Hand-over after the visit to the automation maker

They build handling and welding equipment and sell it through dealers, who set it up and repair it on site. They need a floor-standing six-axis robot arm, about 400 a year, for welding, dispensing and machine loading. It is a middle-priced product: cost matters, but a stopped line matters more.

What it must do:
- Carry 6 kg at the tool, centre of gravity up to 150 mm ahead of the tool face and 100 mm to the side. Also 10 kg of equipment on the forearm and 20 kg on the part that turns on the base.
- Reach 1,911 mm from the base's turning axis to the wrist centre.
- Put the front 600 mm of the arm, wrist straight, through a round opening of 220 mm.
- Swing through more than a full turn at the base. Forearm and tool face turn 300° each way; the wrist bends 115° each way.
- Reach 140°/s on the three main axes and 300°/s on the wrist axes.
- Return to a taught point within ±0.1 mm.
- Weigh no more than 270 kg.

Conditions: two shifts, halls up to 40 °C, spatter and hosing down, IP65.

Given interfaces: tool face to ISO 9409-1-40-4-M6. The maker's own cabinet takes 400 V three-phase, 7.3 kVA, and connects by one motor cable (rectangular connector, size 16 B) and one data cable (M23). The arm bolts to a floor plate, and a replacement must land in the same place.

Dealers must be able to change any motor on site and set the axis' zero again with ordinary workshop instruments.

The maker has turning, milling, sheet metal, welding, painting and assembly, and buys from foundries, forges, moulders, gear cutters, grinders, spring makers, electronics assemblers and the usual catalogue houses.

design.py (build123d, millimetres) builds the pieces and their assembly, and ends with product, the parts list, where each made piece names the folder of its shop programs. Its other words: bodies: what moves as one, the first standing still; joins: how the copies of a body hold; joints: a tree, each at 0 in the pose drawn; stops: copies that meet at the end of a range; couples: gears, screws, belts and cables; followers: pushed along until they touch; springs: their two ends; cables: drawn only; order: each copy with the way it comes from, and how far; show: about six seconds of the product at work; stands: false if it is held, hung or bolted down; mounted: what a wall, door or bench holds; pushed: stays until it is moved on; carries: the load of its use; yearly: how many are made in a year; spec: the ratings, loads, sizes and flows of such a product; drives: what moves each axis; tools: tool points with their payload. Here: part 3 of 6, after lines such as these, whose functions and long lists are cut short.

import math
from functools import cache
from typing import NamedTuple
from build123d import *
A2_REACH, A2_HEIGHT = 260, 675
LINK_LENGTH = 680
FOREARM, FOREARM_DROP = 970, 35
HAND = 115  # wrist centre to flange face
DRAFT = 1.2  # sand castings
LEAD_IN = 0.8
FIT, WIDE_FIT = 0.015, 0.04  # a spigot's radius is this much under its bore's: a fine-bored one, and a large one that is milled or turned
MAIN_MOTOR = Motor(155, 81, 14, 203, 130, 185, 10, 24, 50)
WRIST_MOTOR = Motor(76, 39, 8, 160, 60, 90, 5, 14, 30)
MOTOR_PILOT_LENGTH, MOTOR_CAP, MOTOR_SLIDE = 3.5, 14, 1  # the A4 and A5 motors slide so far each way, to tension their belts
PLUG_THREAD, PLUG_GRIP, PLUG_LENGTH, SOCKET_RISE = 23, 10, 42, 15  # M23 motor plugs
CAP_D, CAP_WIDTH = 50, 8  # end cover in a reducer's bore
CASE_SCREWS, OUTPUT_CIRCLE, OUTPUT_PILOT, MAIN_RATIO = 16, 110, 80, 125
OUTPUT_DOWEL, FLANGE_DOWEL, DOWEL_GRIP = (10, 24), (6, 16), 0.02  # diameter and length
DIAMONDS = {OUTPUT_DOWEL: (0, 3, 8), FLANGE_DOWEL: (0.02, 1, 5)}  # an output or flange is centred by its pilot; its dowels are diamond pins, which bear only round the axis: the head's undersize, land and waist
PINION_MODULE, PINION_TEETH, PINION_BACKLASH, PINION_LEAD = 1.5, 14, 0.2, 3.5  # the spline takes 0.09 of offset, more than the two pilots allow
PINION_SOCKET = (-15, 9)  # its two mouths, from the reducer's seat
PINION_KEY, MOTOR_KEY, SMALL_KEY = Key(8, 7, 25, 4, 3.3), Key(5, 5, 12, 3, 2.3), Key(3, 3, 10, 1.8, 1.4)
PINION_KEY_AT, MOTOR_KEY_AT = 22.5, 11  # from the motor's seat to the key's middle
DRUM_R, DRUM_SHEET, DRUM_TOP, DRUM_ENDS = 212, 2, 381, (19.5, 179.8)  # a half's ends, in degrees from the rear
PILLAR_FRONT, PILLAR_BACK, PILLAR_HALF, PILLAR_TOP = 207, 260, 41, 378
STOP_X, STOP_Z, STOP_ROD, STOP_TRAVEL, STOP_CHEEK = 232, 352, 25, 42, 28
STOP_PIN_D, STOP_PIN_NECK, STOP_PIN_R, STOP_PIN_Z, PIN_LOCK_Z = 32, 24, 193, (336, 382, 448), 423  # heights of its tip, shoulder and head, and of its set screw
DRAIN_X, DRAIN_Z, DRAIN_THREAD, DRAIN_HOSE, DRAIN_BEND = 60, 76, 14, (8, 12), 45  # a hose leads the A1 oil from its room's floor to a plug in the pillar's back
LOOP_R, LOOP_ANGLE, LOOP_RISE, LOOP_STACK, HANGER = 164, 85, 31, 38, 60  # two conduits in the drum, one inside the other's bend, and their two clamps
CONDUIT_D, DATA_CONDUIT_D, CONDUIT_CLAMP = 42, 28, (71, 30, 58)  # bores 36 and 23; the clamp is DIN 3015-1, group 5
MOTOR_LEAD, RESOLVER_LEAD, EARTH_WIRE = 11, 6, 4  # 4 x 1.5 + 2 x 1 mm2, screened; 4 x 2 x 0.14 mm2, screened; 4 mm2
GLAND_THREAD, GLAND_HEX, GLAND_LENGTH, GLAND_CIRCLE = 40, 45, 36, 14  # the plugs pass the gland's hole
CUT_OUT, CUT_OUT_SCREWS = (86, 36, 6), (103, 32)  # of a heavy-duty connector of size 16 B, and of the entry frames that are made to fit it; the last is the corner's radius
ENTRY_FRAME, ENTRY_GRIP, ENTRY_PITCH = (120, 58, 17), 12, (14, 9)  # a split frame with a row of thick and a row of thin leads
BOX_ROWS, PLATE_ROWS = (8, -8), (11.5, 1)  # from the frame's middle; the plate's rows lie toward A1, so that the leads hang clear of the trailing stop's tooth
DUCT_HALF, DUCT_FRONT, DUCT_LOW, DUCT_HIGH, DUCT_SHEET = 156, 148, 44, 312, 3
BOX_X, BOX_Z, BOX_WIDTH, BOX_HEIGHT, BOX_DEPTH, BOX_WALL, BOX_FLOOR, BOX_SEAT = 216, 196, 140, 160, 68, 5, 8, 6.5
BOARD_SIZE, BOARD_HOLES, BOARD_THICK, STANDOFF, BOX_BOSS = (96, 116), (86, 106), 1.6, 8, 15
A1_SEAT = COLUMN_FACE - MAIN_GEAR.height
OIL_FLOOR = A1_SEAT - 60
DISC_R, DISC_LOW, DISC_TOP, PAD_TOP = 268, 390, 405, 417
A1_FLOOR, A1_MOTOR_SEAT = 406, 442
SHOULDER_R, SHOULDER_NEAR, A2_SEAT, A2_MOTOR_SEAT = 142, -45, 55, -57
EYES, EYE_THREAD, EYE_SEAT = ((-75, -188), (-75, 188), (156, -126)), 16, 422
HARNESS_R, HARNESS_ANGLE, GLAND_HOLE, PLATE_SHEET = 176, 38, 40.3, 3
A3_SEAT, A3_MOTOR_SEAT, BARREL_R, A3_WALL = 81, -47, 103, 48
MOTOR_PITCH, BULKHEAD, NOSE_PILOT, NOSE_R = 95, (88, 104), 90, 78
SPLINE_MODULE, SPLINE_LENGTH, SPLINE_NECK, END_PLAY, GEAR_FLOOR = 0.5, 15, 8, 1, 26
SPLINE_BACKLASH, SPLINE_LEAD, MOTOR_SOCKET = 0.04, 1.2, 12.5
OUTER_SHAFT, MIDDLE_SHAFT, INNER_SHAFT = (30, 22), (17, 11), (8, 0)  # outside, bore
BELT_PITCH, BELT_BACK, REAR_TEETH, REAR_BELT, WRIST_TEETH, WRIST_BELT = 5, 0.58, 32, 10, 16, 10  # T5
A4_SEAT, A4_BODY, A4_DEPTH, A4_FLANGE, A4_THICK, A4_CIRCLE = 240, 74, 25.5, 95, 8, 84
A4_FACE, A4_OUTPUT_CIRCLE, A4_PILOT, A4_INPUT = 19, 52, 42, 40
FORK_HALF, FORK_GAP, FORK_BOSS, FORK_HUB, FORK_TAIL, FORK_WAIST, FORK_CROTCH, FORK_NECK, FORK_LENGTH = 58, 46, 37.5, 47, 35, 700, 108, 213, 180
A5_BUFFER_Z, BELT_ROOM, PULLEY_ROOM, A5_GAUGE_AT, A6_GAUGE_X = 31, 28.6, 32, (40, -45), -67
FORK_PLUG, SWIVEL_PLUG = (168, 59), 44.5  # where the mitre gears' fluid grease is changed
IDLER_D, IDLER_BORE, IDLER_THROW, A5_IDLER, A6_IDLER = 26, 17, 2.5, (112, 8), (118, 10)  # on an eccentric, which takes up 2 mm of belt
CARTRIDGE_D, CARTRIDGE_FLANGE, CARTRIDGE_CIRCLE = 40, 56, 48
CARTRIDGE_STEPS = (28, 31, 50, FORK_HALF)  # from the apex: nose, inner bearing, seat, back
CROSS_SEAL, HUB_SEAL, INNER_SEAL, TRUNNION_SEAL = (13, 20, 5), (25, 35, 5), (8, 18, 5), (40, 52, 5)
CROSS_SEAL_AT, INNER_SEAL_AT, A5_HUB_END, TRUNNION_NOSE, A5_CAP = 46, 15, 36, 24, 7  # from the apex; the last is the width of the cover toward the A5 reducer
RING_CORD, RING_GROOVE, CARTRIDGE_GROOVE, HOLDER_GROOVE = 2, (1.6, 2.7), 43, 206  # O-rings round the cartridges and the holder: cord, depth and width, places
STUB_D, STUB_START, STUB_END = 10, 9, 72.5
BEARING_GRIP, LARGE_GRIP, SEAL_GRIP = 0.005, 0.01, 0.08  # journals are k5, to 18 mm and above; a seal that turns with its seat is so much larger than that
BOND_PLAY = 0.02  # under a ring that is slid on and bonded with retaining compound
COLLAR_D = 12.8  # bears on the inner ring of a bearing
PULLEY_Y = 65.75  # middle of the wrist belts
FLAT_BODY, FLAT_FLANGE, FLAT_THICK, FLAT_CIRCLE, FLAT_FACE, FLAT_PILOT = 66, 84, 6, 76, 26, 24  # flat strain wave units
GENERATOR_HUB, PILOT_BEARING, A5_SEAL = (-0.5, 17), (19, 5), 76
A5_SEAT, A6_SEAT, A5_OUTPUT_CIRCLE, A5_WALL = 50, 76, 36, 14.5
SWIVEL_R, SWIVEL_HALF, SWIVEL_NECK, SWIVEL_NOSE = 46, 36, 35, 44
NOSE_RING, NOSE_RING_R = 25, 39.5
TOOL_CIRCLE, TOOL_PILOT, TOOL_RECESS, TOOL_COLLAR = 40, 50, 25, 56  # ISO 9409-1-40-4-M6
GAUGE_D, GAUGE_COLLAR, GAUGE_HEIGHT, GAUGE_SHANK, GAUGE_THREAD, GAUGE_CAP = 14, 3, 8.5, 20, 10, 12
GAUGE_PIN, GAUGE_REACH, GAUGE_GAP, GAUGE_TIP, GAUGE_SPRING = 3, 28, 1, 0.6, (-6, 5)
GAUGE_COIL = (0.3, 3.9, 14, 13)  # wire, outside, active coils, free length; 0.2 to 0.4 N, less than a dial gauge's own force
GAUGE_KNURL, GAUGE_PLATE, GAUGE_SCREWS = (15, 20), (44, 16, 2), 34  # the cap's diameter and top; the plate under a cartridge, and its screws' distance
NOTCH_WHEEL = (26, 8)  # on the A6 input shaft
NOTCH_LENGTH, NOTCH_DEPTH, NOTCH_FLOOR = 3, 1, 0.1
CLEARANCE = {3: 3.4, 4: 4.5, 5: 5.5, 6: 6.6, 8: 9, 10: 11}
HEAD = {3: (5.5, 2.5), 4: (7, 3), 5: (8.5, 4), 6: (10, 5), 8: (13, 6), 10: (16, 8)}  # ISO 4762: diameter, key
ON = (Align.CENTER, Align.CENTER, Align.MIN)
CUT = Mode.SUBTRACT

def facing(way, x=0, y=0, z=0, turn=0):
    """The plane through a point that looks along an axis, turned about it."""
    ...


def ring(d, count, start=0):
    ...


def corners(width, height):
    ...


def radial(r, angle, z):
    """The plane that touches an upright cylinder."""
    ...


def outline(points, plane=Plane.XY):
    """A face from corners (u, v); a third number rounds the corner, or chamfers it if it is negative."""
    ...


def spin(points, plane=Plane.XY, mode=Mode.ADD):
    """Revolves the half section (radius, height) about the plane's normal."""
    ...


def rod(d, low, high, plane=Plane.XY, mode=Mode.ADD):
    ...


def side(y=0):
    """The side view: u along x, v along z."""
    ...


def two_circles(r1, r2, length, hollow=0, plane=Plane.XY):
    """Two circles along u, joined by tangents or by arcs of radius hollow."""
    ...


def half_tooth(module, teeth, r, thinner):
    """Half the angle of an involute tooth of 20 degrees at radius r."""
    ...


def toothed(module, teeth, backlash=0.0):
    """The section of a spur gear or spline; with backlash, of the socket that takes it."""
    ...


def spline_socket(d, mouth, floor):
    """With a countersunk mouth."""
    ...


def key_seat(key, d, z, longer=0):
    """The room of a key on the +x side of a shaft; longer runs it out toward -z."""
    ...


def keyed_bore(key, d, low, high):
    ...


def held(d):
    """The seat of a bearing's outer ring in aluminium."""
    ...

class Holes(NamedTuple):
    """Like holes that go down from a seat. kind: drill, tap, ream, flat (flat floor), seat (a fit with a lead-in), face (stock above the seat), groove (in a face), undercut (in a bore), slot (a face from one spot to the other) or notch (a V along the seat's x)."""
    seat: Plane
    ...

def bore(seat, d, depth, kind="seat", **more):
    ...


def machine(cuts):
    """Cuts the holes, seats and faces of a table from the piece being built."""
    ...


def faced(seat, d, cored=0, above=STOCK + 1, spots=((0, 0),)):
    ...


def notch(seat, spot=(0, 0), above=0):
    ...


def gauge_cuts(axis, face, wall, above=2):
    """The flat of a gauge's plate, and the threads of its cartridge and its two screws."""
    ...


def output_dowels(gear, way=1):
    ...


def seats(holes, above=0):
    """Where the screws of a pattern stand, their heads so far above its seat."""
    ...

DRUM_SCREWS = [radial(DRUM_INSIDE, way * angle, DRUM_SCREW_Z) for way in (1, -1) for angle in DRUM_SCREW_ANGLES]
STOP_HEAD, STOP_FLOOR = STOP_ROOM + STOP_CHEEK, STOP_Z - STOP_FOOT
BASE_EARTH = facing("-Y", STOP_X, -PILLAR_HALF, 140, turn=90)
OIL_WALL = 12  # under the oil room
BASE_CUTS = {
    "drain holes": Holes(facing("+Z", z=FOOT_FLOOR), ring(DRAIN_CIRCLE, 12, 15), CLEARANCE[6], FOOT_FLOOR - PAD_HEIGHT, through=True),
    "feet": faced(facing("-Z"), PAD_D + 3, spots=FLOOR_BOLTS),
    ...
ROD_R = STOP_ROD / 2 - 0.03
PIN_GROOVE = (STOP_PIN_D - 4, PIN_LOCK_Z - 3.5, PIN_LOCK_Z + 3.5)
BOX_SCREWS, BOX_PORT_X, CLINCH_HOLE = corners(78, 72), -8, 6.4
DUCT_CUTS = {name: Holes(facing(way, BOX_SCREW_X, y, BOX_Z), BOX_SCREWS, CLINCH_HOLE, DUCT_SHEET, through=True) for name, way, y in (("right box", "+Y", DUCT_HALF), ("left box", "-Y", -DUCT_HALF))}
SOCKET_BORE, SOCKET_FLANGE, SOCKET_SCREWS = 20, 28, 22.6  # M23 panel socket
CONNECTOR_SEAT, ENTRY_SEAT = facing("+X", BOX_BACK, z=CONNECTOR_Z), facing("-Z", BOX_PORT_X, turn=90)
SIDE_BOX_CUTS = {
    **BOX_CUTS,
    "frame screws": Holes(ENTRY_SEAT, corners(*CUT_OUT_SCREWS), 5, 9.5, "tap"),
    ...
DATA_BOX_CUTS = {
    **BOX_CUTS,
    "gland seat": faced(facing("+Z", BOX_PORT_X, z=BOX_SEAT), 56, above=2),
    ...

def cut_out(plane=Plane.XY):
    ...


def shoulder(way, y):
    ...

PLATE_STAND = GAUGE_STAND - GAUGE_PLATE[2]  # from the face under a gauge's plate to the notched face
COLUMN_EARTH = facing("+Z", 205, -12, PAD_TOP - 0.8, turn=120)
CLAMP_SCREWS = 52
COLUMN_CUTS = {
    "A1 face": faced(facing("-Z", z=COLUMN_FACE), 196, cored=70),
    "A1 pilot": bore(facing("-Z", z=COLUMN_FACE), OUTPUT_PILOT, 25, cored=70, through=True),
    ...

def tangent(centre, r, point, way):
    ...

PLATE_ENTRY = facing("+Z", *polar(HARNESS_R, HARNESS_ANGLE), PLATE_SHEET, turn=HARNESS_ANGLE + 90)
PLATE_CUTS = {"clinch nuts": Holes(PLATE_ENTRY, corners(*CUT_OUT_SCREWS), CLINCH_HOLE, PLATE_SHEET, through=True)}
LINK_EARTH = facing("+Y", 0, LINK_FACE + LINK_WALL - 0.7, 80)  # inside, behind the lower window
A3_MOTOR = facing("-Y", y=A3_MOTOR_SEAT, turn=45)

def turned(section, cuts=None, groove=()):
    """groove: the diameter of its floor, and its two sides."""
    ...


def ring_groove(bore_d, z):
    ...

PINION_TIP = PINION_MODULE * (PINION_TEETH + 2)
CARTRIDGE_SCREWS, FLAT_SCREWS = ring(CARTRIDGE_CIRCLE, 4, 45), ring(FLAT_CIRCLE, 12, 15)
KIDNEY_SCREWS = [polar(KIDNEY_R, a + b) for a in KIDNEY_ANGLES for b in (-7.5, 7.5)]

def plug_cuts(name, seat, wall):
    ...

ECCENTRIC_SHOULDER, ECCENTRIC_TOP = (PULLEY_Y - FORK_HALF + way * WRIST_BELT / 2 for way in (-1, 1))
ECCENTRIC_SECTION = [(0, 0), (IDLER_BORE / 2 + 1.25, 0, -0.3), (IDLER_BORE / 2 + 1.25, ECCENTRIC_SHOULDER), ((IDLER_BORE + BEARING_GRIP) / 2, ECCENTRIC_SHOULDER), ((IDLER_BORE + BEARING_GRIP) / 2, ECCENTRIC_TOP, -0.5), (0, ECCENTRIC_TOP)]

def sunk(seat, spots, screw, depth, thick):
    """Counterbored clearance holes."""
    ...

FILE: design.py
ECCENTRIC_CUTS = {**sunk(facing("+Z", z=ECCENTRIC_TOP), [(-IDLER_THROW, 0)], 4, 4, ECCENTRIC_TOP), "hole for the turning pin": Holes(facing("+Z", z=ECCENTRIC_TOP), [(5, 0)], 3, 5)}


@cache
def make_idler_eccentric():  # turned about its screw until the belt is tight, and clamped
    return turned(ECCENTRIC_SECTION, ECCENTRIC_CUTS)


A5_FACE = A5_SEAT - FLAT_FACE
A6_GAUGE = facing("-Y", A6_GAUGE_X, -NOTCH_WHEEL[0] / 2 - PLATE_STAND, turn=90)  # it feels a wheel on the input shaft, once the flange's pin hole stands at the nose ring's mark

SWIVEL_CUTS = {
    "right face": faced(facing("+Y", y=SWIVEL_HALF), 2 * SWIVEL_R + 4),
    "gear room": bore(facing("+Y", y=SWIVEL_HALF), 46, SWIVEL_HALF + A5_WALL, "flat"),
    "bearing seat": bore(facing("+Y", y=SWIVEL_HALF), held(52), SWIVEL_HALF - TRUNNION_NOSE, cored=46),
    "cap seat": bore(facing("+Y", y=-A5_WALL), FLAT_PILOT, A5_CAP),
    "screw seats": Holes(facing("+Y", y=-A5_WALL), ring(A5_OUTPUT_CIRCLE, 8, 22.5), 7.5, 4.5, "flat"),
    "left face": faced(facing("-Y", y=-SWIVEL_HALF), 2 * SWIVEL_R + 4),
    "A5 recess": bore(facing("-Y", y=-SWIVEL_HALF), FLAT_BODY + 2, SWIVEL_HALF - A5_FACE, "flat"),
    "A5 seal seat": bore(facing("-Y", y=-SWIVEL_HALF), A5_SEAL, 5, cored=FLAT_BODY + 2),
    "A5 pilot": bore(facing("-Y", y=-A5_FACE), FLAT_PILOT, A5_FACE - A5_WALL - A5_CAP + 0.5, through=True),
    "A5 screws": Holes(facing("-Y", y=-A5_FACE), ring(A5_OUTPUT_CIRCLE, 8, 22.5), CLEARANCE[4], 5, through=True),
    **gauge_cuts("A6", A6_GAUGE, 15, above=SWIVEL_NOSE + A6_GAUGE.origin.Y),
    "A5 notch": notch(facing("+Y", y=SWIVEL_HALF, turn=A5_GAUGE_AT[1]), (A5_GAUGE_AT[0], 0)),
    **plug_cuts("filler", facing("+X", SWIVEL_PLUG), SWIVEL_PLUG - 21),
    "nose face": faced(facing("-X", -A6_SEAT), 2 * SWIVEL_NOSE + 6),
    "cartridge recess": bore(facing("-X", -A6_SEAT), CARTRIDGE_FLANGE + 1, A6_SEAT - CARTRIDGE_STEPS[2], "flat"),
    "A6 seat": bore(facing("-X", -A6_SEAT), FLAT_BODY, 2.5, cored=CARTRIDGE_FLANGE + 1),
    "cartridge seat": bore(facing("-X", -CARTRIDGE_STEPS[2]), CARTRIDGE_D, CARTRIDGE_STEPS[2] - CARTRIDGE_STEPS[0] + 0.5),
    "gear way": bore(facing("-X", 0.5 - CARTRIDGE_STEPS[0]), 28, 10, "flat", through=True),
    "cartridge screws": Holes(facing("-X", -CARTRIDGE_STEPS[2]), CARTRIDGE_SCREWS, 3, 6.5, "tap"),
    "A6 screws": Holes(facing("-X", -A6_SEAT), FLAT_SCREWS, 3, 8, "tap"),
}


@cache
def swivel_body():
    half = SWIVEL_HALF + 2
    with BuildPart() as swivel:
        spin([(0, -half), (SWIVEL_R - 1, -half), (SWIVEL_R, 0), (SWIVEL_R - 1, half), (0, half)], facing("+Y"))
        spin([(0, 20), (SWIVEL_NECK, 20), (SWIVEL_NECK, 49), (SWIVEL_NOSE, 58, 3), (SWIVEL_NOSE, A6_SEAT + 2), (0, A6_SEAT + 2)], facing("-X"))
        extrude(two_circles(9, 9, GAUGE_PLATE[0] - 18, plane=Plane(A6_GAUGE.location * Pos(9 - GAUGE_PLATE[0] / 2, 0, 2))), 24, dir=(0, 1, 0), taper=-DRAFT)  # pad of the A6 gauge
    return swivel.part


@cache
def swivel_room():
    """The cored rooms of the gears, with their prints."""
    with BuildPart() as room:
        spin([(0, -11), (19.5, -11, 5), (20.5, SWIVEL_HALF + 2), (19.5, SWIVEL_HALF + 24), (0, SWIVEL_HALF + 24)], facing("+Y", turn=30))
        spin([(0, 0), (11.5, 0), (11.5, 31), (17, 31, 3), (17, 53), (25.5, 53, 3), (25.5, A6_SEAT + 20), (0, A6_SEAT + 20)], facing("-X"))
    return room.part


@cache
def make_swivel_housing():
    with BuildPart() as swivel:
        add(swivel_body())
        add(swivel_room(), mode=CUT)
        machine(SWIVEL_CUTS)
    return swivel.part


def cartridge_section(nose=CARTRIDGE_STEPS[0]):
    """Inside, from the back: outer bearing, seal, rib, inner bearing."""
    _, inner, seat, back = CARTRIDGE_STEPS
    r, hole, seal = (CARTRIDGE_D - BOND_PLAY) / 2, held(22) / 2, CROSS_SEAL[1] / 2
    return [(hole, nose, -0.4), (r, nose, -LEAD_IN), (r, seat), (CARTRIDGE_FLANGE / 2, seat, -0.3), (CARTRIDGE_FLANGE / 2, back, -0.5), (hole, back, -0.4), (hole, back - 6),
            (seal, back - 6, -0.3), (seal, CROSS_SEAL_AT), (seal - 1, CROSS_SEAL_AT), (seal - 1, inner + 6), (hole, inner + 6)]


PLATE_THICK, SUNK = FORK_HALF - A5_SEAT, 3.5
CARTRIDGE_CUTS = sunk(facing("+Z", z=FORK_HALF), CARTRIDGE_SCREWS, 3, SUNK, PLATE_THICK)
PLATE_SEAT = held(19) / 2
INPUT_PLATE_SECTION = [(8.2, A5_SEAT + 2.1), (FLAT_BODY / 2, A5_SEAT + 2.1), (FLAT_BODY / 2, A5_SEAT, -0.3), (FLAT_FLANGE / 2, A5_SEAT, -0.3), (FLAT_FLANGE / 2, FORK_HALF, -0.3), (PLATE_SEAT, FORK_HALF, -0.3), (PLATE_SEAT, FORK_HALF - 5), (8.2, FORK_HALF - 5)]
INPUT_PLATE_CUTS = {**sunk(facing("+Z", z=FORK_HALF), FLAT_SCREWS, 3, SUNK, PLATE_THICK), "cover screws": Holes(facing("+Z", z=FORK_HALF), KIDNEY_SCREWS, 4, PLATE_THICK, "tap", through=True)}
NOSE_RING_SECTION = [(FLAT_BODY / 2, 0, -0.3), (FLAT_FLANGE / 2, 0, -0.3), (FLAT_FLANGE / 2, 5), (NOSE_RING_R, 7.5), (NOSE_RING_R, NOSE_RING, -2.5), (FLAT_BODY / 2, NOSE_RING, -0.5),
                     (FLAT_BODY / 2, NOSE_RING - 5), (30.5, NOSE_RING - 5), (30.5, NOSE_RING - 7), (FLAT_BODY / 2, NOSE_RING - 7)]  # the seal lies against the rib
NOSE_RING_CUTS = {**sunk(facing("+Z", z=NOSE_RING), FLAT_SCREWS, 3, NOSE_RING - 3, NOSE_RING), "A6 mark": notch(facing("+Z", z=NOSE_RING, turn=90), (36.5, 0))}
TOOL_THICK = HAND - A6_SEAT - FLAT_FACE
TOOL_SECTION = [(4, 2.5), (FLAT_PILOT / 2, 2.5), (FLAT_PILOT / 2, 0, -0.3), (TOOL_COLLAR / 2, 0, -LEAD_IN), (TOOL_COLLAR / 2, TOOL_THICK - 6, -0.5), (TOOL_PILOT / 2 - FIT, TOOL_THICK - 6), (TOOL_PILOT / 2 - FIT, TOOL_THICK, -0.5),
                (TOOL_RECESS / 2, TOOL_THICK, -0.5), (TOOL_RECESS / 2, TOOL_THICK - 6), (4, TOOL_THICK - 6)]
TOOL_FACE = facing("+Z", z=TOOL_THICK)
TOOL_CUTS = {**sunk(TOOL_FACE, ring(TOOL_CIRCLE, 8, 22.5), 4, 7, TOOL_THICK), "tool screws": Holes(TOOL_FACE, ring(TOOL_CIRCLE, 4, 45), 6, TOOL_THICK, "tap", through=True), "tool pin": Holes(TOOL_FACE, [(0, TOOL_CIRCLE / 2)], 6, 8, "ream")}
GAUGE_SECTION = [(GAUGE_PIN / 2 + 0.025, -GAUGE_SHANK), (GAUGE_THREAD / 2, -GAUGE_SHANK, -1), (GAUGE_THREAD / 2, -2.5), (3.9, -2.5), (3.9, 0), (GAUGE_D / 2, 0, -0.3), (GAUGE_D / 2, GAUGE_COLLAR, -0.3), (5.2, GAUGE_COLLAR), (5.2, GAUGE_COLLAR + 1.5),
                 (GAUGE_CAP / 2, GAUGE_COLLAR + 1.5), (GAUGE_CAP / 2, GAUGE_HEIGHT, -0.6), (2.5, GAUGE_HEIGHT), (2.5, GAUGE_SPRING[0]), (GAUGE_PIN / 2 + 0.025, GAUGE_SPRING[0])]
GAUGE_SLOT, CLIP_GROOVE, CLIP_THICK = (2, 1.2), 1.9, 0.5  # width and depth for a screwdriver; DIN 6799
PIN_TOP, PIN_POINT = GAUGE_HEIGHT - 1, (GAUGE_PIN - GAUGE_TIP) / 2 / math.tan(math.radians(30))
PIN_CLIPS = (GAUGE_SPRING[1], -GAUGE_SHANK - CLIP_THICK)  # over the spring, and under the cartridge
GAUGE_STROKE = GAUGE_GAP + NOTCH_DEPTH - GAUGE_TIP / 2


@cache
def make_bearing_cartridge():
    return turned(cartridge_section(), CARTRIDGE_CUTS, ring_groove(CARTRIDGE_D, CARTRIDGE_GROOVE))


@cache
def make_trunnion():  # a longer cartridge of steel, on which the swivel's bearing sits and its seal runs
    return turned(cartridge_section(TRUNNION_NOSE), CARTRIDGE_CUTS, ring_groove(CARTRIDGE_D, CARTRIDGE_GROOVE))


@cache
def make_input_plate():
    return turned(INPUT_PLATE_SECTION, INPUT_PLATE_CUTS)


@cache
def make_nose_ring():
    return turned(NOSE_RING_SECTION, NOSE_RING_CUTS)


@cache
def make_tool_flange():
    return turned(TOOL_SECTION, TOOL_CUTS)


@cache
def make_gauge_cartridge():
    with BuildPart() as gauge:
        spin(GAUGE_SECTION)
        with Locations((0, 0, GAUGE_HEIGHT)):
            Box(GAUGE_D, GAUGE_SLOT[0], 2 * GAUGE_SLOT[1], mode=CUT)
    return gauge.part


@cache
def make_gauge_plate():
    length, width, thick = GAUGE_PLATE
    with BuildPart() as plate:
        with BuildSketch():
            SlotOverall(length, width)
            Circle(GAUGE_THREAD / 2 + 0.2, mode=CUT)
            with Locations(*ring(GAUGE_SCREWS, 2)):
                Circle(CLEARANCE[3] / 2, mode=CUT)
        extrude(amount=thick)
    return plate.part


WHEEL_ENDS, WHEEL_SIDES = (FORK_HALF, A6_SEAT + GENERATOR_HUB[0]), [way * NOTCH_WHEEL[1] / 2 - A6_GAUGE_X for way in (-1, 1)]
WHEEL_SECTION = [((STUB_D + BEARING_GRIP + BOND_PLAY) / 2, WHEEL_ENDS[0], -0.3), (COLLAR_D / 2, WHEEL_ENDS[0]), (COLLAR_D / 2, WHEEL_SIDES[0]), (NOTCH_WHEEL[0] / 2, WHEEL_SIDES[0], -0.3),
                 (NOTCH_WHEEL[0] / 2, WHEEL_SIDES[1], -0.3), (COLLAR_D / 2, WHEEL_SIDES[1]), (COLLAR_D / 2, WHEEL_ENDS[1]), ((STUB_D + BEARING_GRIP + BOND_PLAY) / 2, WHEEL_ENDS[1], -0.3)]
WHEEL_CUTS = {"A6 notch": notch(radial(NOTCH_WHEEL[0] / 2, 0, -A6_GAUGE_X))}


@cache
def make_notch_wheel():  # the end screw clamps it between the bearing and the A6 wave generator
    return turned(WHEEL_SECTION, WHEEL_CUTS)


@cache
def make_gauge_pin():
    r = GAUGE_PIN / 2
    with BuildPart() as pin:
        spin([(0, -GAUGE_REACH), (GAUGE_TIP / 2, -GAUGE_REACH), (r, PIN_POINT - GAUGE_REACH), (r, PIN_TOP, -0.3), (0, PIN_TOP)])
        for z in PIN_CLIPS:
            spin([(CLIP_GROOVE / 2, z - 0.025), (2 * r, z - 0.025), (2 * r, z + CLIP_THICK + 0.025), (CLIP_GROOVE / 2, z + CLIP_THICK + 0.025)], mode=CUT)
    return pin.part


@cache
def make_gauge_spring():
    wire, outside = GAUGE_COIL[:2]
    return washer(outside - 2 * wire, outside, GAUGE_SPRING[1] - GAUGE_SPRING[0])


class Stub(NamedTuple):
    """A short wrist shaft; z counts from the crossing of the axes."""
    low: float
    high: float
    collar: tuple  # its two shoulders, and its diameter
    keys: tuple
    cuts: dict


GEAR_KEY, GENERATOR_KEY = 22.5, 6  # a mitre gear's key, from its apex; a wave generator's key, from its unit's seat
SEAL_LAND = (CARTRIDGE_STEPS[1] + 6, FORK_HALF - 6, CROSS_SEAL[0])  # it also backs the inner rings of both bearings, so that no press goes through their balls
A5_TIP, A6_TIP = A5_SEAT - GENERATOR_HUB[1] - PILOT_BEARING[1] + 0.5, A6_SEAT + GENERATOR_HUB[1] - 0.5  # short of what the end screw clamps
CROSS_SHAFT = Stub(STUB_START, STUB_END, SEAL_LAND, (GEAR_KEY, PULLEY_Y), {})
A5_INPUT_SHAFT = Stub(A5_TIP, STUB_END, (A5_SEAT - GENERATOR_HUB[0], FORK_HALF - 5, COLLAR_D), (A5_SEAT - GENERATOR_KEY, PULLEY_Y), {"end screw": bore(facing("-Z", z=A5_TIP), 4, 10, "tap")})
A6_INPUT_SHAFT = Stub(STUB_START, A6_TIP, SEAL_LAND, (GEAR_KEY, A6_SEAT + GENERATOR_KEY), {"end screw": bore(facing("+Z", z=A6_TIP), 4, 10, "tap")})


def stub_section(s):
    r, (low, high, d) = (STUB_D + BEARING_GRIP) / 2, s.collar
    lead = [(d / 2 - 0.4, low), (d / 2, low + 1.5)] if s.collar is SEAL_LAND else [(d / 2, low)]  # for the seal's lip
    return [(0, s.low), (r, s.low, -0.5), (r, low), *lead, (d / 2, high), (r, high), (r, s.high, -0.5), (0, s.high)]


def stub(s):
    with BuildPart() as shaft:
        spin(stub_section(s))
        add([key_seat(SMALL_KEY, STUB_D, z) for z in s.keys], mode=CUT)
        machine(s.cuts)
    return shaft.part


@cache
def make_cross_shaft():
    return stub(CROSS_SHAFT)


@cache
def make_a5_input_shaft():
    return stub(A5_INPUT_SHAFT)


@cache
def make_a6_input_shaft():
    return stub(A6_INPUT_SHAFT)


# ---------------------------------------------------------------- bought parts

@cache
def screw(m, length):
    head, key = HEAD[m]
    with BuildPart() as piece:
        spin([(0, -length), (m / 2, -length, -0.1 * m), (m / 2, 0), (head / 2, 0), (head / 2, m, -0.1 * m), (0, m)])
        with BuildSketch(Plane.XY.offset(m)):
            RegularPolygon(key / 2, 6, major_radius=False)
        extrude(amount=-0.55 * m, mode=CUT)
    return piece.part


@cache
def set_screw(m, length):
    with BuildPart() as piece:
        spin([(0, -length), (m / 2, -length, -0.12 * m), (m / 2, 0), (0, 0)])
        with BuildSketch():
            RegularPolygon(m / 4, 6, major_radius=False)
        extrude(amount=-2, mode=CUT)
    return piece.part


@cache
def diamond_pin(d, length):
    """Above its shank and a grinding relief, the head has four flats: it bears on two lands, and has room along x."""
    under, land, waist = DIAMONDS[d, length]
    r, head, neck, middle = d / 2, (d - under) / 2, waist / 2 - 0.5, length / 2
    with BuildPart() as pin:
        spin([(0, 0), (r, 0, -1), (r, middle), (neck, middle), (neck, middle + 1), (head, middle + 1), (head, length, -1), (0, length)])
        for way in (1, -1):
            relief = [(land / 2, r), (waist / 2, 0), (land / 2, -r), (d, -r), (d, r)]
            extrude(outline([(way * u, v) for u, v in relief], Plane.XY.offset(middle + 1)), middle, dir=(0, 0, 1), mode=CUT)
    return pin.part


@cache
def bearing_ring(bore_d, outside, width, outer):
    """One ring of a ball bearing; the outer takes in balls and seals."""
    split = bore_d / 2 + 0.16 * (outside - bore_d)
    if outer:
        return turned([(split + 0.05, 0.3), (outside / 2 + bore_d / 2 - split, 0.3), (outside / 2 + bore_d / 2 - split, 0), (outside / 2, 0, -0.3), (outside / 2, width, -0.3),
                       (outside / 2 + bore_d / 2 - split, width), (outside / 2 + bore_d / 2 - split, width - 0.3), (split + 0.05, width - 0.3)])
    return turned([(bore_d / 2, 0, -0.3), (split, 0), (split, width), (bore_d / 2, width, -0.3)])


@cache
def lip_seal(shaft, outside, width):
    r, big = shaft / 2, outside / 2
    return turned([(r + 0.6, 0), (big, 0, -0.4), (big, width, -0.4), (big - 1.3, width), (big - 1.3, 1.3), (r + 1.8, 1.3), (r + 1.8, width - 0.8), (r + 0.6, width - 0.8), (r, width - 1.6), (r, width - 2.2), (r + 0.6, 1.3)])


@cache
def o_ring(bore_d, cord):
    with BuildPart() as piece:
        Torus((bore_d + cord) / 2, cord / 2)
    return piece.part


@cache
def end_cover(d, width):
    r = d / 2
    return turned([(0, 0), (r, 0, -0.5), (r, width, -0.8), (r - 2.5, width), (r - 2.5, 2), (0, 2)])


@cache
def buffer(d, height, stud):
    return turned([(0, -2 * stud), (stud / 2, -2 * stud, -0.6), (stud / 2, 0), (d / 2, 0), (d / 2, height, 3), (0, height)])


EYE_LENGTH, EYE_COLLAR, EYE_OUTSIDE, EYE_INSIDE, EYE_HEIGHT = 27, 35, 63, 35, 62  # DIN 580


@cache
def make_eye_bolt():
    wire = (EYE_OUTSIDE - EYE_INSIDE) / 2
    with BuildPart() as bolt:
        spin([(0, -EYE_LENGTH), (EYE_THREAD / 2, -EYE_LENGTH, -1.2), (EYE_THREAD / 2, 0), (EYE_COLLAR / 2, 0), (EYE_COLLAR / 2, 5.4), (4, 12), (0, 12)])
        with Locations(Location((0, 0, EYE_HEIGHT - EYE_OUTSIDE / 2), (90, 0, 0))):
            Torus((EYE_OUTSIDE - wire) / 2, wire / 2)
        rod(2 * EYE_COLLAR, -5, 0, mode=CUT)
        rod(EYE_THREAD, -5, 0)
    return bolt.part


@cache
def make_gauge_cap():
    r, top = GAUGE_KNURL[0] / 2, GAUGE_KNURL[1]
    with BuildPart() as cap:
        spin([(GAUGE_CAP / 2, GAUGE_COLLAR), (r, GAUGE_COLLAR, -0.3), (r, top, -0.8), (0, top), (0, top - 2), (4.5, top - 2), (4.5, GAUGE_HEIGHT + 0.2), (GAUGE_CAP / 2, GAUGE_HEIGHT + 0.2)])
        with BuildSketch(Plane.XY.offset(top)):  # straight knurl
            with PolarLocations(r, 24):
                Rectangle(0.7, 0.7, rotation=45)
        extrude(amount=GAUGE_HEIGHT + 1 - top, mode=CUT)
    return cap.part


@cache
def open_ring(inside, outside, thick, gap):
    """An E-clip or snap ring, open toward -x."""
    with BuildPart() as clip:
        add(washer(inside, outside, thick))
        Box(outside, gap, thick, align=(Align.MAX, Align.CENTER, Align.MIN), mode=CUT)
    return clip.part


@cache
def oil_plug(d):
    with BuildPart() as plug:
        spin([(0, -12), (d / 2, -12, -0.8), (d / 2, 0), (d / 2 + 2.5, 0), (d / 2 + 2.5, 3, -0.5), (0, 3)])
        with BuildSketch(Plane.XY.offset(3)):
            RegularPolygon(3, 6, major_radius=False)
        extrude(amount=-7, mode=CUT)
    return plug.part


def taper_plug(d, length):
    with BuildPart() as plug:
        spin([(0, -length), (d / 2, -length, -0.8), (d / 2, 0), (0, 0)])
        with BuildSketch():
            RegularPolygon(3, 6, major_radius=False)
        extrude(amount=-5, mode=CUT)
    return plug.part


FITTING_THREAD, FITTING_HEX, FITTING_TAIL, HOSE_GAP, HOSE_CLIP_AT = 10, (19, 6), 22, 1, 12


@cache
def make_hose_fitting():
    r, tip = DRAIN_HOSE[0] / 2, FITTING_HEX[1] + FITTING_TAIL
    barbs = [point for z in (tip - 15, tip - 10, tip - 5) for point in ((r, z), (r + 0.5, z))]
    with BuildPart() as fitting:
        with BuildSketch():
            RegularPolygon(FITTING_HEX[0] / 2, 6, major_radius=False)
        extrude(amount=FITTING_HEX[1])
        spin([(0, -FITTING_THREAD), (DRAIN_THREAD / 2, -FITTING_THREAD, -0.8), (DRAIN_THREAD / 2, 1), (r, 1), *barbs, (r - 0.2, tip), (0, tip)])
        rod(6, -FITTING_THREAD, tip, mode=CUT)
    return fitting.part


@cache
def make_drain_hose():
    gap = FITTING_HEX[1] + HOSE_GAP
    with BuildPart() as hose:
        with BuildLine(Plane.XZ) as run:
            FilletPolyline((DRAIN_X, OIL_FLOOR - OIL_WALL - gap), (DRAIN_X, DRAIN_Z), (PILLAR_FRONT - gap, DRAIN_Z), radius=DRAIN_BEND)
        with BuildSketch(facing("+Z", DRAIN_X, z=OIL_FLOOR - OIL_WALL - gap)):
            Circle(DRAIN_HOSE[1] / 2)
            Circle(DRAIN_HOSE[0] / 2, mode=CUT)
        sweep(path=run.line)
    return hose.part


@cache
def make_hose_clip():
    r = DRAIN_HOSE[1] / 2 - 0.1
    with BuildPart() as clip:
        rod(2 * r + 1.2, 0, 7)
        with Locations((0, r + 1.2, 0)):
            Box(5, 3, 7, align=ON)  # its ear, pinched shut
        rod(2 * r, 0, 7, mode=CUT)
    return clip.part


@cache
def standoff(m, flats, length, stud):
    with BuildPart() as piece:
        with BuildSketch():
            RegularPolygon(flats / 2, 6, major_radius=False)
        extrude(amount=length)
        rod(m, -stud, 0)
        rod(m, length - stud, length, mode=CUT)
    return piece.part


@cache
def parallel_key(key):
    return key_seat(key, 2 * key.sunk, 0)


def sockets(m):
    """The mouths of a motor's angled power and resolver sockets."""
    y = -m.side / 2 - SOCKET_RISE
    if m is WRIST_MOTOR:
        return [Plane((u, y, m.length - 38), (1, 0, 0), (0, 0, -1)) for u in (-15, 15)]
    return [Plane((14, y, m.length - back), (0, 0, 1), (1, 0, 0)) for back in (56, 22)]


def motor_bore(m):
    return m.side - 14


def motor_zones(m):
    """Windings, brake and resolver along a motor."""
    return [(m.flange + 10, 0.56 * m.length), (0.64 * m.length, 0.78 * m.length), (0.83 * m.length, m.length - 12)]


@cache
def motor_housing(m):
    """A servomotor's frame and end shields; z = 0 is its seat, and the shaft points to -z."""
    half, pilot = m.side / 2 - 1, m.pilot / 2 - (FIT if m is WRIST_MOTOR else WIDE_FIT)
    cut = half - (m.corner * math.sqrt(2) - half)
    with BuildPart() as housing:
        extrude(outline([(u, v, -3) for u, v in corners(m.side, m.side)]), m.flange, dir=(0, 0, 1))
        extrude(outline([(u, v, -cut) for u, v in corners(2 * half, 2 * half)], Plane.XY.offset(m.flange)), m.length - m.flange, dir=(0, 0, 1))
        chamfer(housing.faces().sort_by(Axis.Z)[-1].edges(), 2)
        spin([(0, -MOTOR_PILOT_LENGTH), (pilot, -MOTOR_PILOT_LENGTH, -LEAD_IN), (pilot, 0), (0, 0)])
        spin([(0, m.length), (m.side / 9, m.length), (m.side / 9, m.length + MOTOR_CAP, 2), (0, m.length + MOTOR_CAP)])  # cap over the shaft's end
        with BuildSketch(Plane.XY.offset(0.8 * m.length)):  # joint of the rear shield
            Rectangle(m.side + 2, m.side + 2)
            add(outline([(u, v, -cut) for u, v in corners(2 * half - 1.6, 2 * half - 1.6)]), mode=CUT)
        extrude(amount=1, mode=CUT)
        for mouth in sockets(m):
            rod(PLUG_THREAD, 0, PLUG_GRIP, mouth)
            rod(26, -27, 0, mouth)
            add(Solid.make_cylinder(10, SOCKET_RISE + 2, Plane(mouth.offset(-14).origin, z_dir=(0, 1, 0))))
        rod(motor_bore(m), m.flange + 2, m.length - 8, mode=CUT)
        rod(m.shaft + 1.1, -4, m.length, mode=CUT)
        if m is MAIN_MOTOR:
            rod(40, -MOTOR_PILOT_LENGTH, 7 - MOTOR_PILOT_LENGTH, mode=CUT)  # seat of its oil seal
        with Locations((0, 0, m.flange)):
            with PolarLocations(m.circle / 2, 4, 45):
                Hole(m.screw / 2 + MOTOR_SLIDE if m is WRIST_MOTOR else CLEARANCE[m.screw] / 2, m.flange)
    return housing.part


@cache
def motor_stator(m):
    (low, high), r, gap = motor_zones(m)[0], motor_bore(m) / 2, 0.29 * motor_bore(m) + 0.5
    return turned([(gap + 2, low - 6, 2), (r - 4, low - 6, 2), (r - 4, low + 4), (r, low + 4), (r, high - 4), (r - 4, high - 4), (r - 4, high + 6, 2), (gap + 2, high + 6, 2), (gap + 2, high - 4), (gap, high - 4), (gap, low + 4), (gap + 2, low + 4)])


@cache
def motor_brake(m):
    (low, high), r = motor_zones(m)[1], motor_bore(m) / 2
    return turned([(m.shaft / 2 + 4, low + 5), (r, low + 5), (r, high, -1), (m.shaft / 2 + 4, high)])


@cache
def motor_resolver(m):
    (low, high), r = motor_zones(m)[2], m.shaft / 2 + 6.5
    return turned([(r, low), (r + 9, low), (r + 9, m.length - 8), (r, m.length - 8)])


@cache
def motor_rotor(m):
    """Shaft, magnets, brake disc and resolver rotor."""
    (low, high), (brake, _), (resolver, end) = motor_zones(m)
    r, magnets = m.shaft / 2 + 0.5, 0.29 * motor_bore(m)
    with BuildPart() as rotor:
        spin([(0, -m.shaft_length), (m.shaft / 2, -m.shaft_length, -0.5), (m.shaft / 2, -4), (r, -4), (r, m.flange + 2.1), (r + 3, m.flange + 2.1), (r + 3, low + 4), (magnets, low + 4), (magnets, high - 4), (r + 3, high - 4),
              (r + 3, brake + 1.5), (0.4 * motor_bore(m), brake + 1.5), (0.4 * motor_bore(m), brake + 4.7), (r + 3, brake + 4.7), (r + 3, resolver), (r + 5.5, resolver), (r + 5.5, end), (r + 3, end), (r + 3, m.length - 8.1), (r, m.length - 8.1), (r, m.length - 1), (0, m.length - 1)])
        if m is WRIST_MOTOR:
            add(key_seat(MOTOR_KEY, m.shaft, -MOTOR_KEY_AT), mode=CUT)
            spline_socket(INNER_SHAFT[0], -m.shaft_length, MOTOR_SOCKET - m.shaft_length)
        else:
            add(key_seat(PINION_KEY, m.shaft, -PINION_KEY_AT), mode=CUT)
            rod(6, -m.shaft_length, 18 - m.shaft_length, mode=CUT)
    return rotor.part


@cache
def make_motor_plug():
    return turned([(PLUG_THREAD / 2, 0), (13.5, 0, -0.5), (13.5, 16, -1), (11.5, 16), (11.5, 32), (8, 34), (8, PLUG_LENGTH, -1), (0, PLUG_LENGTH), (0, PLUG_GRIP + 0.6), (PLUG_THREAD / 2, PLUG_GRIP + 0.6)])


def cycloid_rib(g):
    """The needle ring between the two main bearings."""
    return -g.depth + 16, g.height - 24


@cache
def cycloid_case(g):
    """z = 0 is the flange's seat; the output looks up."""
    r, inside, (low, high) = g.body / 2 - WIDE_FIT, g.output / 2 + 0.2, cycloid_rib(g)
    with BuildPart() as case:
        spin([(inside, -g.depth), (r, -g.depth, -1), (r, -12), (g.body / 2 - 2.3, -12), (g.body / 2 - 2.3, -8), (r, -8), (r, 0), (g.flange / 2, 0, -0.5), (g.flange / 2, g.thick, -1.5), (r, g.thick), (r, g.height - 5, -1), (inside, g.height - 5),
              (inside, high), (inside - 12, high), (inside - 12, low), (inside, low)])
        with Locations((0, 0, g.thick)):
            with PolarLocations(g.circle / 2, CASE_SCREWS, 180 / CASE_SCREWS):
                Hole(CLEARANCE[g.screw] / 2, g.thick)
    return case.part


@cache
def cycloid_output(g):
    r, (low, high) = g.output / 2, cycloid_rib(g)
    with BuildPart() as output:
        spin([(CAP_D / 2, 1 - g.depth), (r, 1 - g.depth, -0.5), (r, low - 0.1), (r - 12, low - 0.1), (r - 12, high + 0.1), (r, high + 0.1), (r, g.height, -0.5), (OUTPUT_PILOT / 2 - WIDE_FIT, g.height), (OUTPUT_PILOT / 2 - WIDE_FIT, g.height + 5, -LEAD_IN),
              (CAP_D / 2, g.height + 5), (CAP_D / 2, 10.1), (31, 10.1), (31, -15.1), (CAP_D / 2, -15.1)])
        with Locations((0, 0, g.height)):
            with PolarLocations(OUTPUT_CIRCLE / 2, g.bolts):
                Hole(5, 18)
            with Locations(*output_dowels(g)):
                Hole((OUTPUT_DOWEL[0] + DOWEL_GRIP) / 2, OUTPUT_DOWEL[1] / 2 + 2)
    return output.part


@cache
def cycloid_input(g):
    """The eccentric shaft, with the involute spline that takes the pinion's teeth; both its mouths are countersunk."""
    r, (low, high), mouth = CAP_D / 2 - 0.1, PINION_SOCKET, PINION_TIP / 2 + 0.5
    with BuildPart() as shaft:
        spin([(13, 2 - g.depth, -0.5), (r, 2 - g.depth), (r, -15), (30.9, -15), (30.9, 10), (r, 10), (r, g.height - 9), (13, g.height - 9, -0.5),
              (13, high), (mouth, high), (mouth - PINION_LEAD, high - PINION_LEAD), (mouth - PINION_LEAD, low + PINION_LEAD), (mouth, low), (13, low)])
        extrude(toothed(PINION_MODULE, PINION_TEETH, PINION_BACKLASH).moved(Pos(0, 0, low)), high - low, dir=(0, 0, 1), mode=CUT)
    return shaft.part


@cache
def make_hollow_unit_housing():
    """z = 0 is the flange's seat; the output looks up."""
    r = A4_BODY / 2 - FIT
    with BuildPart() as case:
        spin([(13.1, -A4_DEPTH), (r, -A4_DEPTH, -LEAD_IN), (r, 0), (A4_FLANGE / 2 - 0.2, 0), (A4_FLANGE / 2 - 0.2, A4_THICK, -0.5), (r, A4_THICK), (r, A4_FACE - 1, -0.5), (32.1, A4_FACE - 1), (32.1, 11), (34, 9), (32.1, 7), (32.1, 2),
              (28, 2), (28, -8), (25.6, -8), (25.6, -18), (13.1, -18)])
        with Locations((0, 0, A4_THICK)):
            with PolarLocations(A4_CIRCLE / 2, 12, 15):
                Hole(CLEARANCE[3] / 2, A4_THICK)
    return case.part


@cache
def make_hollow_unit_output():
    with BuildPart() as output:
        spin([(13.1, 2.2), (24.7, 2.2), (24.7, -17), (25.4, -17), (25.4, 2.2), (32, 2.2), (32, 7.1), (33.9, 9), (32, 10.9), (32, A4_FACE, -0.5), (A4_PILOT / 2 - FIT, A4_FACE), (A4_PILOT / 2 - FIT, A4_FACE + 3, -0.5), (13.1, A4_FACE + 3)])
        with Locations((0, 0, A4_FACE)):
            with PolarLocations(A4_OUTPUT_CIRCLE / 2, 8, 22.5):
                Hole(2, 8)
    return output.part


@cache
def make_hollow_unit_input():
    """It runs in the unit's own bearings, which locate it both ways."""
    with BuildPart() as shaft:
        spin([(11.3, 0.5 - A4_DEPTH), (13, 0.5 - A4_DEPTH), (13, -17), (24.6, -17), (24.6, -9), (16, -9), (16, 2), (13, 2), (13, A4_FACE + 3.2), (19, A4_FACE + 3.2), (19, A4_INPUT, -0.5), (11.3, A4_INPUT)])
        spline_socket(OUTER_SHAFT[0], A4_INPUT, A4_INPUT - SPLINE_LENGTH)
    return shaft.part


@cache
def make_flat_unit_housing():
    """z = 0 is the flange's face on the input side; the output looks up."""
    r = FLAT_BODY / 2 - FIT
    with BuildPart() as case:
        spin([(r, -2, -0.5), (r, 0), (FLAT_FLANGE / 2, 0, -0.3), (FLAT_FLANGE / 2, FLAT_THICK, -0.3), (r, FLAT_THICK), (r, FLAT_FACE - 4, -LEAD_IN), (27.1, FLAT_FACE - 4), (27.1, 17), (29, 15), (27.1, 13), (27.1, 8), (25.6, 8), (25.6, -1.1), (6.6, -1.1), (6.6, -2)])
        with Locations((0, 0, FLAT_THICK)):
            with PolarLocations(FLAT_CIRCLE / 2, 12, 15):
                Hole(CLEARANCE[3] / 2, FLAT_THICK)
    return case.part


@cache
def flat_unit_output(circle):
    """Flexspline and the inner ring of the crossed roller bearing."""
    with BuildPart() as output:
        hole = (PILOT_BEARING[0] + BOND_PLAY) / 2
        spin([(hole, 12), (24.7, 12), (24.7, 0), (25.4, 0), (25.4, 11), (27, 11), (27, 13.1), (28.9, 15), (27, 16.9), (27, FLAT_FACE, -0.5), (FLAT_PILOT / 2 - FIT, FLAT_FACE),
              (FLAT_PILOT / 2 - FIT, FLAT_FACE + 2, -0.5), (hole, FLAT_FACE + 2, -0.4)])
        with Locations((0, 0, FLAT_FACE)):
            with PolarLocations(circle / 2, 8, 22.5):
                Hole(2, 8)
    return output.part


@cache
def make_wave_generator():
    """Its hub is clamped against the shaft's collar by an end screw."""
    low, high = GENERATOR_HUB
    with BuildPart() as plug:
        spin([(0, low), (9, low), (9, 0.5), (24.6, 0.5), (24.6, 7), (8.5, 7), (8.5, high - 2), (COLLAR_D / 2, high - 2), (COLLAR_D / 2, high), (0, high)])
        keyed_bore(SMALL_KEY, STUB_D, low, high)
    return plug.part

@cache
def mitre_gear(g, hub, end, bore_d, splined=False):
    """A straight mitre gear; its apex is the origin, and a gap lies on +x. The A5 tube's gear holds the inner shaft's seal in its toe."""
    r, m, lean = g.module * g.teeth / 2, g.module, math.sqrt(0.5)
    small = 1 - g.face * lean / r
    def on_back_cone(h):
        return r + h * lean, r - h * lean
    def gap(scale):
        flank = []
        for h in (-1.25 * m, -0.1 * m, 1.3 * m):
            virtual = r / lean + h
            angle = math.pi * lean / g.teeth - half_tooth(m, g.teeth / lean, virtual, 0.05 * m)
            x, z = on_back_cone(virtual * math.cos(angle) - r / lean)
            flank.append(Vector(x, virtual * math.sin(angle), z) * scale)
        other = [Vector(p.X, -p.Y, p.Z) for p in flank]
        return Wire([Edge.make_three_point_arc(*flank), Edge.make_line(flank[2], other[2]), Edge.make_three_point_arc(*other[::-1]), Edge.make_line(other[0], flank[0])])
    tip, root = on_back_cone(m), on_back_cone(-2 * m)
    with BuildPart() as gear:
        spin([(0, root[1] * small), (root[0] * small, root[1] * small), (tip[0] * small, tip[1] * small), tip, root, (min(14, hub / 2 + 1.5), g.back), (hub / 2, g.back),
              *([(hub / 2, end, -LEAD_IN), (0, end)] if splined else [(hub / 2, end - 1), (6.5, end - 1), (6.5, end), (0, end)])])
        with PolarLocations(0, g.teeth):
            add(Solid.make_loft([gap(small - 0.06), gap(1.06)], ruled=True), mode=CUT)
        if splined and bore_d == MIDDLE_SHAFT[0]:
            spline_socket(bore_d, end, 0)
            rod(INNER_SEAL[1], 0, INNER_SEAL_AT + INNER_SEAL[2], mode=CUT)
        elif splined:
            spline_socket(bore_d, root[1] * small, GEAR_FLOOR)
        else:
            keyed_bore(SMALL_KEY, bore_d, 0, end)
            rod(4, 0, hub, facing("+X", z=g.screw), CUT)
    return gear.part


def pitch_radius(teeth):
    return teeth * BELT_PITCH / (2 * math.pi)


@cache
def pulley(teeth, belt, bore_d, key, hub=0, hub_length=0, boss=(), seat=(), flanged=True):
    """A keyed T5 pulley; z = 0 is the belt's middle and the hub points to -z. The set screw bears on the key; without a hub it lies in a groove. boss and seat: diameter and length."""
    r, face, rim = pitch_radius(teeth) - 0.42, belt / 2 + (1 if hub else 0.75), 1.5 if hub else 1
    low = -face - rim - hub_length
    with BuildPart() as wheel:
        with BuildSketch(Plane.XY.offset(-face - rim)):
            Circle(r)
            with PolarLocations(r, teeth):
                Polygon((0.3, 1.7), (-1.95, 0.9), (-1.95, -0.9), (0.3, -1.7), align=None, mode=CUT)
        extrude(amount=2 * (face + rim))
        for z in (-face - rim, face) if flanged else ():
            rod(2 * r + 5, z, z + rim)
        if hub:
            rod(hub, low, -face - rim)
        if boss:
            rod(boss[0], low - boss[1], low)
        keyed_bore(key, bore_d, low - 10, face + rim)
        if seat:
            rod(seat[0], face + rim - seat[1], face + rim, mode=CUT)
        rod(4 if hub else 3, 0, 40, facing("+X", z=low + hub_length / 2 if hub else 0), CUT)
    return wheel.part


def belt_line(teeth, span, idler=None, h=0):
    """The edges of a belt's pitch line, or of a line h outside it, round like pulleys at the origin and at x = span; an idler presses the upper strand in."""
    r, far = pitch_radius(teeth) + h, Vector(span, 0)
    if idler is None:
        leave, meet = Vector(span, r), Vector(0, r)
        upper = [Edge.make_line(leave, meet)]
    else:
        centre, back = Vector(idler), IDLER_D / 2 + BELT_BACK - h
        first, second = (tangent(at, r + back, centre, way) - at for at, way in ((far, -1), (Vector(), 1)))
        leave, meet = far + first.normalized() * r, second.normalized() * r
        upper = [Edge.make_line(leave, centre - first.normalized() * back), Edge.make_three_point_arc(centre - first.normalized() * back, centre - (0, back), centre - second.normalized() * back), Edge.make_line(centre - second.normalized() * back, meet)]
    return [Edge.make_line((0, -r), (span, -r)), Edge.make_three_point_arc((span, -r), (span + r, 0), leave), *upper, Edge.make_three_point_arc(meet, (-r, 0), (0, -r))]


def idler_place(span, length, screw_at):
    """The eccentric, turned about its screw until the belt is tight."""
    slack, tight = 90, -90
    for _ in range(16):
        place = Pos(*screw_at) * Rot(0, 0, (slack + tight) / 2) * Pos(IDLER_THROW, 0)
        if sum(edge.length for edge in belt_line(WRIST_TEETH, span, place.position)) < length:
            slack = (slack + tight) / 2
        else:
            tight = (slack + tight) / 2
    return place


def belt(teeth, span, width, idler=None):
    line = belt_line(teeth, span, idler)
    loop = sum(edge.length for edge in line)
    def at(s, h):
        for edge in line:
            if s <= edge.length:
                break
            s -= edge.length
        return (edge @ (s / edge.length)) + (edge % (s / edge.length)).rotate(Axis.Z, -90) * h
    inside = [at((k * BELT_PITCH + u) % loop, h) for k in range(round(loop / BELT_PITCH)) for u, h in ((-1.32, -0.42), (-0.88, -1.7), (0.88, -1.7), (1.32, -0.42))]
    with BuildPart() as piece:
        extrude(Face(Wire(belt_line(teeth, span, idler, BELT_BACK)), [Wire.make_polygon(inside)]).moved(Pos(0, 0, -width / 2)), width, dir=(0, 0, 1))
    return piece.part


@cache
def make_rear_belt():
    return belt(REAR_TEETH, MOTOR_PITCH, REAR_BELT)


CLAMP_RISE, CLAMP_GRIP = CONDUIT_CLAMP[2] / 2, 37


@cache
def make_conduit_clamp():  # its two shells are drawn as one
    length, width, height = CONDUIT_CLAMP
    with BuildPart() as clamp:
        extrude(outline([(u, v, 4) for u, v in corners(length, width)]), height, dir=(0, 0, 1))
        rod(CONDUIT_D, -width, width, facing("+Y", z=CLAMP_RISE), CUT)
        machine(sunk(facing("+Z", z=height), ring(CLAMP_SCREWS, 2), 6, height - CLAMP_GRIP, height))
    return clamp.part


@cache
def make_loop_clamp():  # drawn in one piece; its one screw lies under the conduits
    half, neck, top = CONDUIT_D / 2 + 3.5, DATA_CONDUIT_D / 2 + 3.5, LOOP_RISE + LOOP_STACK + DATA_CONDUIT_D / 2 + 3.5
    edge = [(14, 0), (half, 16), (half, LOOP_RISE + 14), (neck, LOOP_RISE + 28), (neck, top, neck - 2)]
    with BuildPart() as clamp:
        extrude(outline(edge + [(-p[0], *p[1:]) for p in edge[::-1]], side(11)), 22, dir=(0, -1, 0))
        for d, z in ((CONDUIT_D, LOOP_RISE), (DATA_CONDUIT_D, LOOP_RISE + LOOP_STACK)):
            rod(d + 0.5, -12, 12, facing("+Y", z=z), CUT)
        machine(sunk(facing("+Z", z=top), [(0, 0)], 6, top - 3, top))
    return clamp.part


def entry_row(count, thick, rows=BOX_ROWS):
    row = 0 if thick else 1
    return [((k - (count - 1) / 2) * ENTRY_PITCH[row], rows[row]) for k in range(count)]


BOX_THIN, PLATE_THIN = (EARTH_WIRE,) * 3, (EARTH_WIRE, *(RESOLVER_LEAD,) * 6, EARTH_WIRE)  # the thin leads of each frame


@cache
def entry_frame(thin, rows):  # its halves and their slit inserts are drawn as one
    length, width, height = ENTRY_FRAME
    with BuildPart() as frame:
        extrude(outline([(u, v, 3) for u, v in corners(length, width)]), height, dir=(0, 0, 1))
        extrude(cut_out(Plane.XY.offset(height)), 1.5, dir=(0, 0, -1), mode=CUT)
        for d, spot in zip((MOTOR_LEAD,) * 6 + thin, entry_row(6, True, rows) + entry_row(len(thin), False, rows)):
            rod(d, 0, height, facing("+Z", *spot), CUT)
        machine(sunk(facing("+Z", z=height), corners(*CUT_OUT_SCREWS), 5, height - ENTRY_GRIP, height))
    return frame.part


@cache
def make_data_gland():  # its halves and its insert are drawn as one
    r = GLAND_THREAD / 2
    with BuildPart() as gland:
        spin([(0, -12), (r, -12, -0.8), (r, 13), (r + 2, 13), (r + 2, GLAND_LENGTH, 7), (0, GLAND_LENGTH)])
        with BuildSketch(Plane.XY, Plane.XY.offset(14)):
            RegularPolygon(GLAND_HEX / 2, 6, major_radius=False)
        extrude(amount=8)
        for spot in ring(GLAND_CIRCLE, 6, 30):
            rod(RESOLVER_LEAD, -12, GLAND_LENGTH, facing("+Z", *spot), CUT)
    return gland.part


@cache
def make_gland_nut():
    with BuildPart() as nut:
        with BuildSketch():
            RegularPolygon(GLAND_HEX / 2 + 0.5, 6, major_radius=False)
            Circle(GLAND_THREAD / 2, mode=CUT)
        extrude(amount=5)
    return nut.part


@cache
def make_clinch_nut():
    shank = (CLINCH_HOLE + 0.03) / 2
    return turned([(2.5, -2.2), (shank, -2.2, -0.2), (shank, 0), (4.4, 0), (4.4, 3.5, -0.4), (2.5, 3.5)])


@cache
def washer(inside, outside, thick):
    return turned([(inside / 2, 0), (outside / 2, 0), (outside / 2, thick), (inside / 2, thick)])


@cache
def make_earth_lug():
    with BuildPart() as lug:
        extrude(two_circles(4.75, 2.4, 8), 1, dir=(0, 0, 1))
        Hole(2.65)
        rod(5.6, 7.5, 20, facing("+X", z=3.6))
    return lug.part


CONNECTOR_FLANGE, CONNECTOR_BACK = 4, 12  # the contacts' rear ends stand so far behind the seat


def connector_flange(size, screws, m):
    extrude(outline([(u, v, m - 0.5) for u, v in corners(*size)]), CONNECTOR_FLANGE, dir=(0, 0, 1))
    with Locations(*[(u, v, CONNECTOR_FLANGE) for u, v in corners(*screws)]):
        Hole(CLEARANCE[m] / 2)


@cache
def make_motor_connector():
    """X30, size 16 B: panel housing with its insert, and the hood of the cabinet's cable with its gland."""
    with BuildPart() as plug:
        connector_flange((113, 43), CUT_OUT_SCREWS, 4)
        extrude(outline([(u, v, CUT_OUT[2]) for u, v in corners(CUT_OUT[0] - 2, CUT_OUT[1] - 2)]), CONNECTOR_BACK, dir=(0, 0, -1))
        extrude(outline([(u, v, 5) for u, v in corners(92, 41)], Plane.XY.offset(CONNECTOR_FLANGE)), 22, dir=(0, 0, 1))
        extrude(outline([(u, v, 4) for u, v in corners(94, 43)], Plane.XY.offset(26)), 64, dir=(0, 0, 1))
        chamfer(plug.faces().sort_by(Axis.Z)[-1].edges(), 3)
        with Locations((30, 0, 14), (-30, 0, 14)):
            Box(12, 52, 26, align=ON)  # locking levers
        spin([(0, 45), (17, 45), (17, 58), (13.5, 60), (13.5, 82, 5), (0, 82)], facing("-X", z=62))
    return plug.part


@cache
def make_data_connector():
    """X31: an M23 panel socket."""
    with BuildPart() as socket:
        connector_flange((SOCKET_FLANGE, SOCKET_FLANGE), (SOCKET_SCREWS, SOCKET_SCREWS), 3)
        spin([(0, -CONNECTOR_BACK), (SOCKET_BORE / 2 - 0.1, -CONNECTOR_BACK, -0.5), (SOCKET_BORE / 2 - 0.1, 1), (PLUG_THREAD / 2, 1), (PLUG_THREAD / 2, 24, -0.6), (9.5, 24), (9.5, 12), (0, 12)])
    return socket.part


# ---------------------------------------------------------------- places

SHOULDER = Pos(-A2_REACH, 0, A2_HEIGHT)
ELBOW = SHOULDER * Pos(0, 0, LINK_LENGTH)
WRIST = ELBOW * Pos(-FOREARM, 0, -FOREARM_DROP)


def on(frame, way, x=0, y=0, z=0, turn=0):
    return frame * facing(way, x, y, z, turn).location


HERE, OVER = Location(), Rot(180, 0, 0)
BOXES = [on(HERE, "-Y", BOX_X, -DUCT_HALF, BOX_Z), on(HERE, "+Y", BOX_X, DUCT_HALF, BOX_Z)]
CONNECTORS = [box * CONNECTOR_SEAT.location for box in BOXES]
BOARD = BOXES[1] * Pos(0, 0, BOX_BOSS + STANDOFF)
GLAND, CABLE_PLATE = BOXES[1] * DATA_BOX_CUTS["cable gland"].seat.location, Pos(0, 0, DISC_LOW - PLATE_SHEET)
ENTRIES = [BOXES[0] * ENTRY_SEAT.location, CABLE_PLATE * PLATE_ENTRY.location]
HOSE_FITTINGS = [on(HERE, "-Z", DRAIN_X, z=OIL_FLOOR - OIL_WALL), on(HERE, "-X", PILLAR_FRONT, z=DRAIN_Z)]
STOP = on(HERE, "-Y", STOP_X, 0, STOP_Z)
ROD_LOCK = Pos(STOP_X, STOP_HEAD - STOP_CHEEK / 2, STOP_Z + ROD_R + 12)
PIN_LOCK = on(HERE, "-X", -STOP_PIN_R - PIN_GROOVE[0] / 2 - 12, z=PIN_LOCK_Z)
LOOP_HANGER = COLUMN_CUTS["loop hanger"].seat.location
LOOP_CLAMPS = [BASE_CUTS["loop clamp"].seat.location, LOOP_HANGER * Pos(0, 0, HANGER)]
EYE_BOLTS = [on(HERE, "+Z", u, v, EYE_SEAT, turn) for (u, v), turn in zip(EYES, (-20, 20, 50))]
SEAL_THICK, LOCK_THICK = 1, 0.8  # of a bonded seal, and of a serrated washer
CLINCH_NUTS = [at * OVER for cut in DUCT_CUTS.values() for at in seats(cut, -DUCT_SHEET)] + [CABLE_PLATE * at * OVER for at in seats(PLATE_CUTS["clinch nuts"], -PLATE_SHEET)]
EARTHS = [BOXES[0] * SIDE_BOX_CUTS["earth seat"].seat.location * Rot(0, 0, 90), BASE_EARTH.location, COLUMN_EARTH.location, SHOULDER * LINK_EARTH.location]
DRUM_WASHERS = [seat.location * Pos(0, 0, DRUM_SHEET) for seat in DRUM_SCREWS]
MAIN_GEARS = [Pos(0, 0, A1_SEAT), shoulder("+Y", A2_SEAT).location]
ELBOW_GEAR_AT = on(ELBOW, "+Y", y=A3_SEAT)
MAIN_MOTORS = [on(HERE, "+Z", z=A1_MOTOR_SEAT, turn=90), shoulder("-Y", A2_MOTOR_SEAT).location]
ELBOW_MOTOR_AT = ELBOW * A3_MOTOR.location
BIG_MOTORS = [*MAIN_MOTORS, ELBOW_MOTOR_AT]
BIG_ROTORS = [on(HERE, "+Z", z=A1_MOTOR_SEAT), MAIN_MOTORS[1], on(ELBOW, "-Y", y=A3_MOTOR_SEAT)]
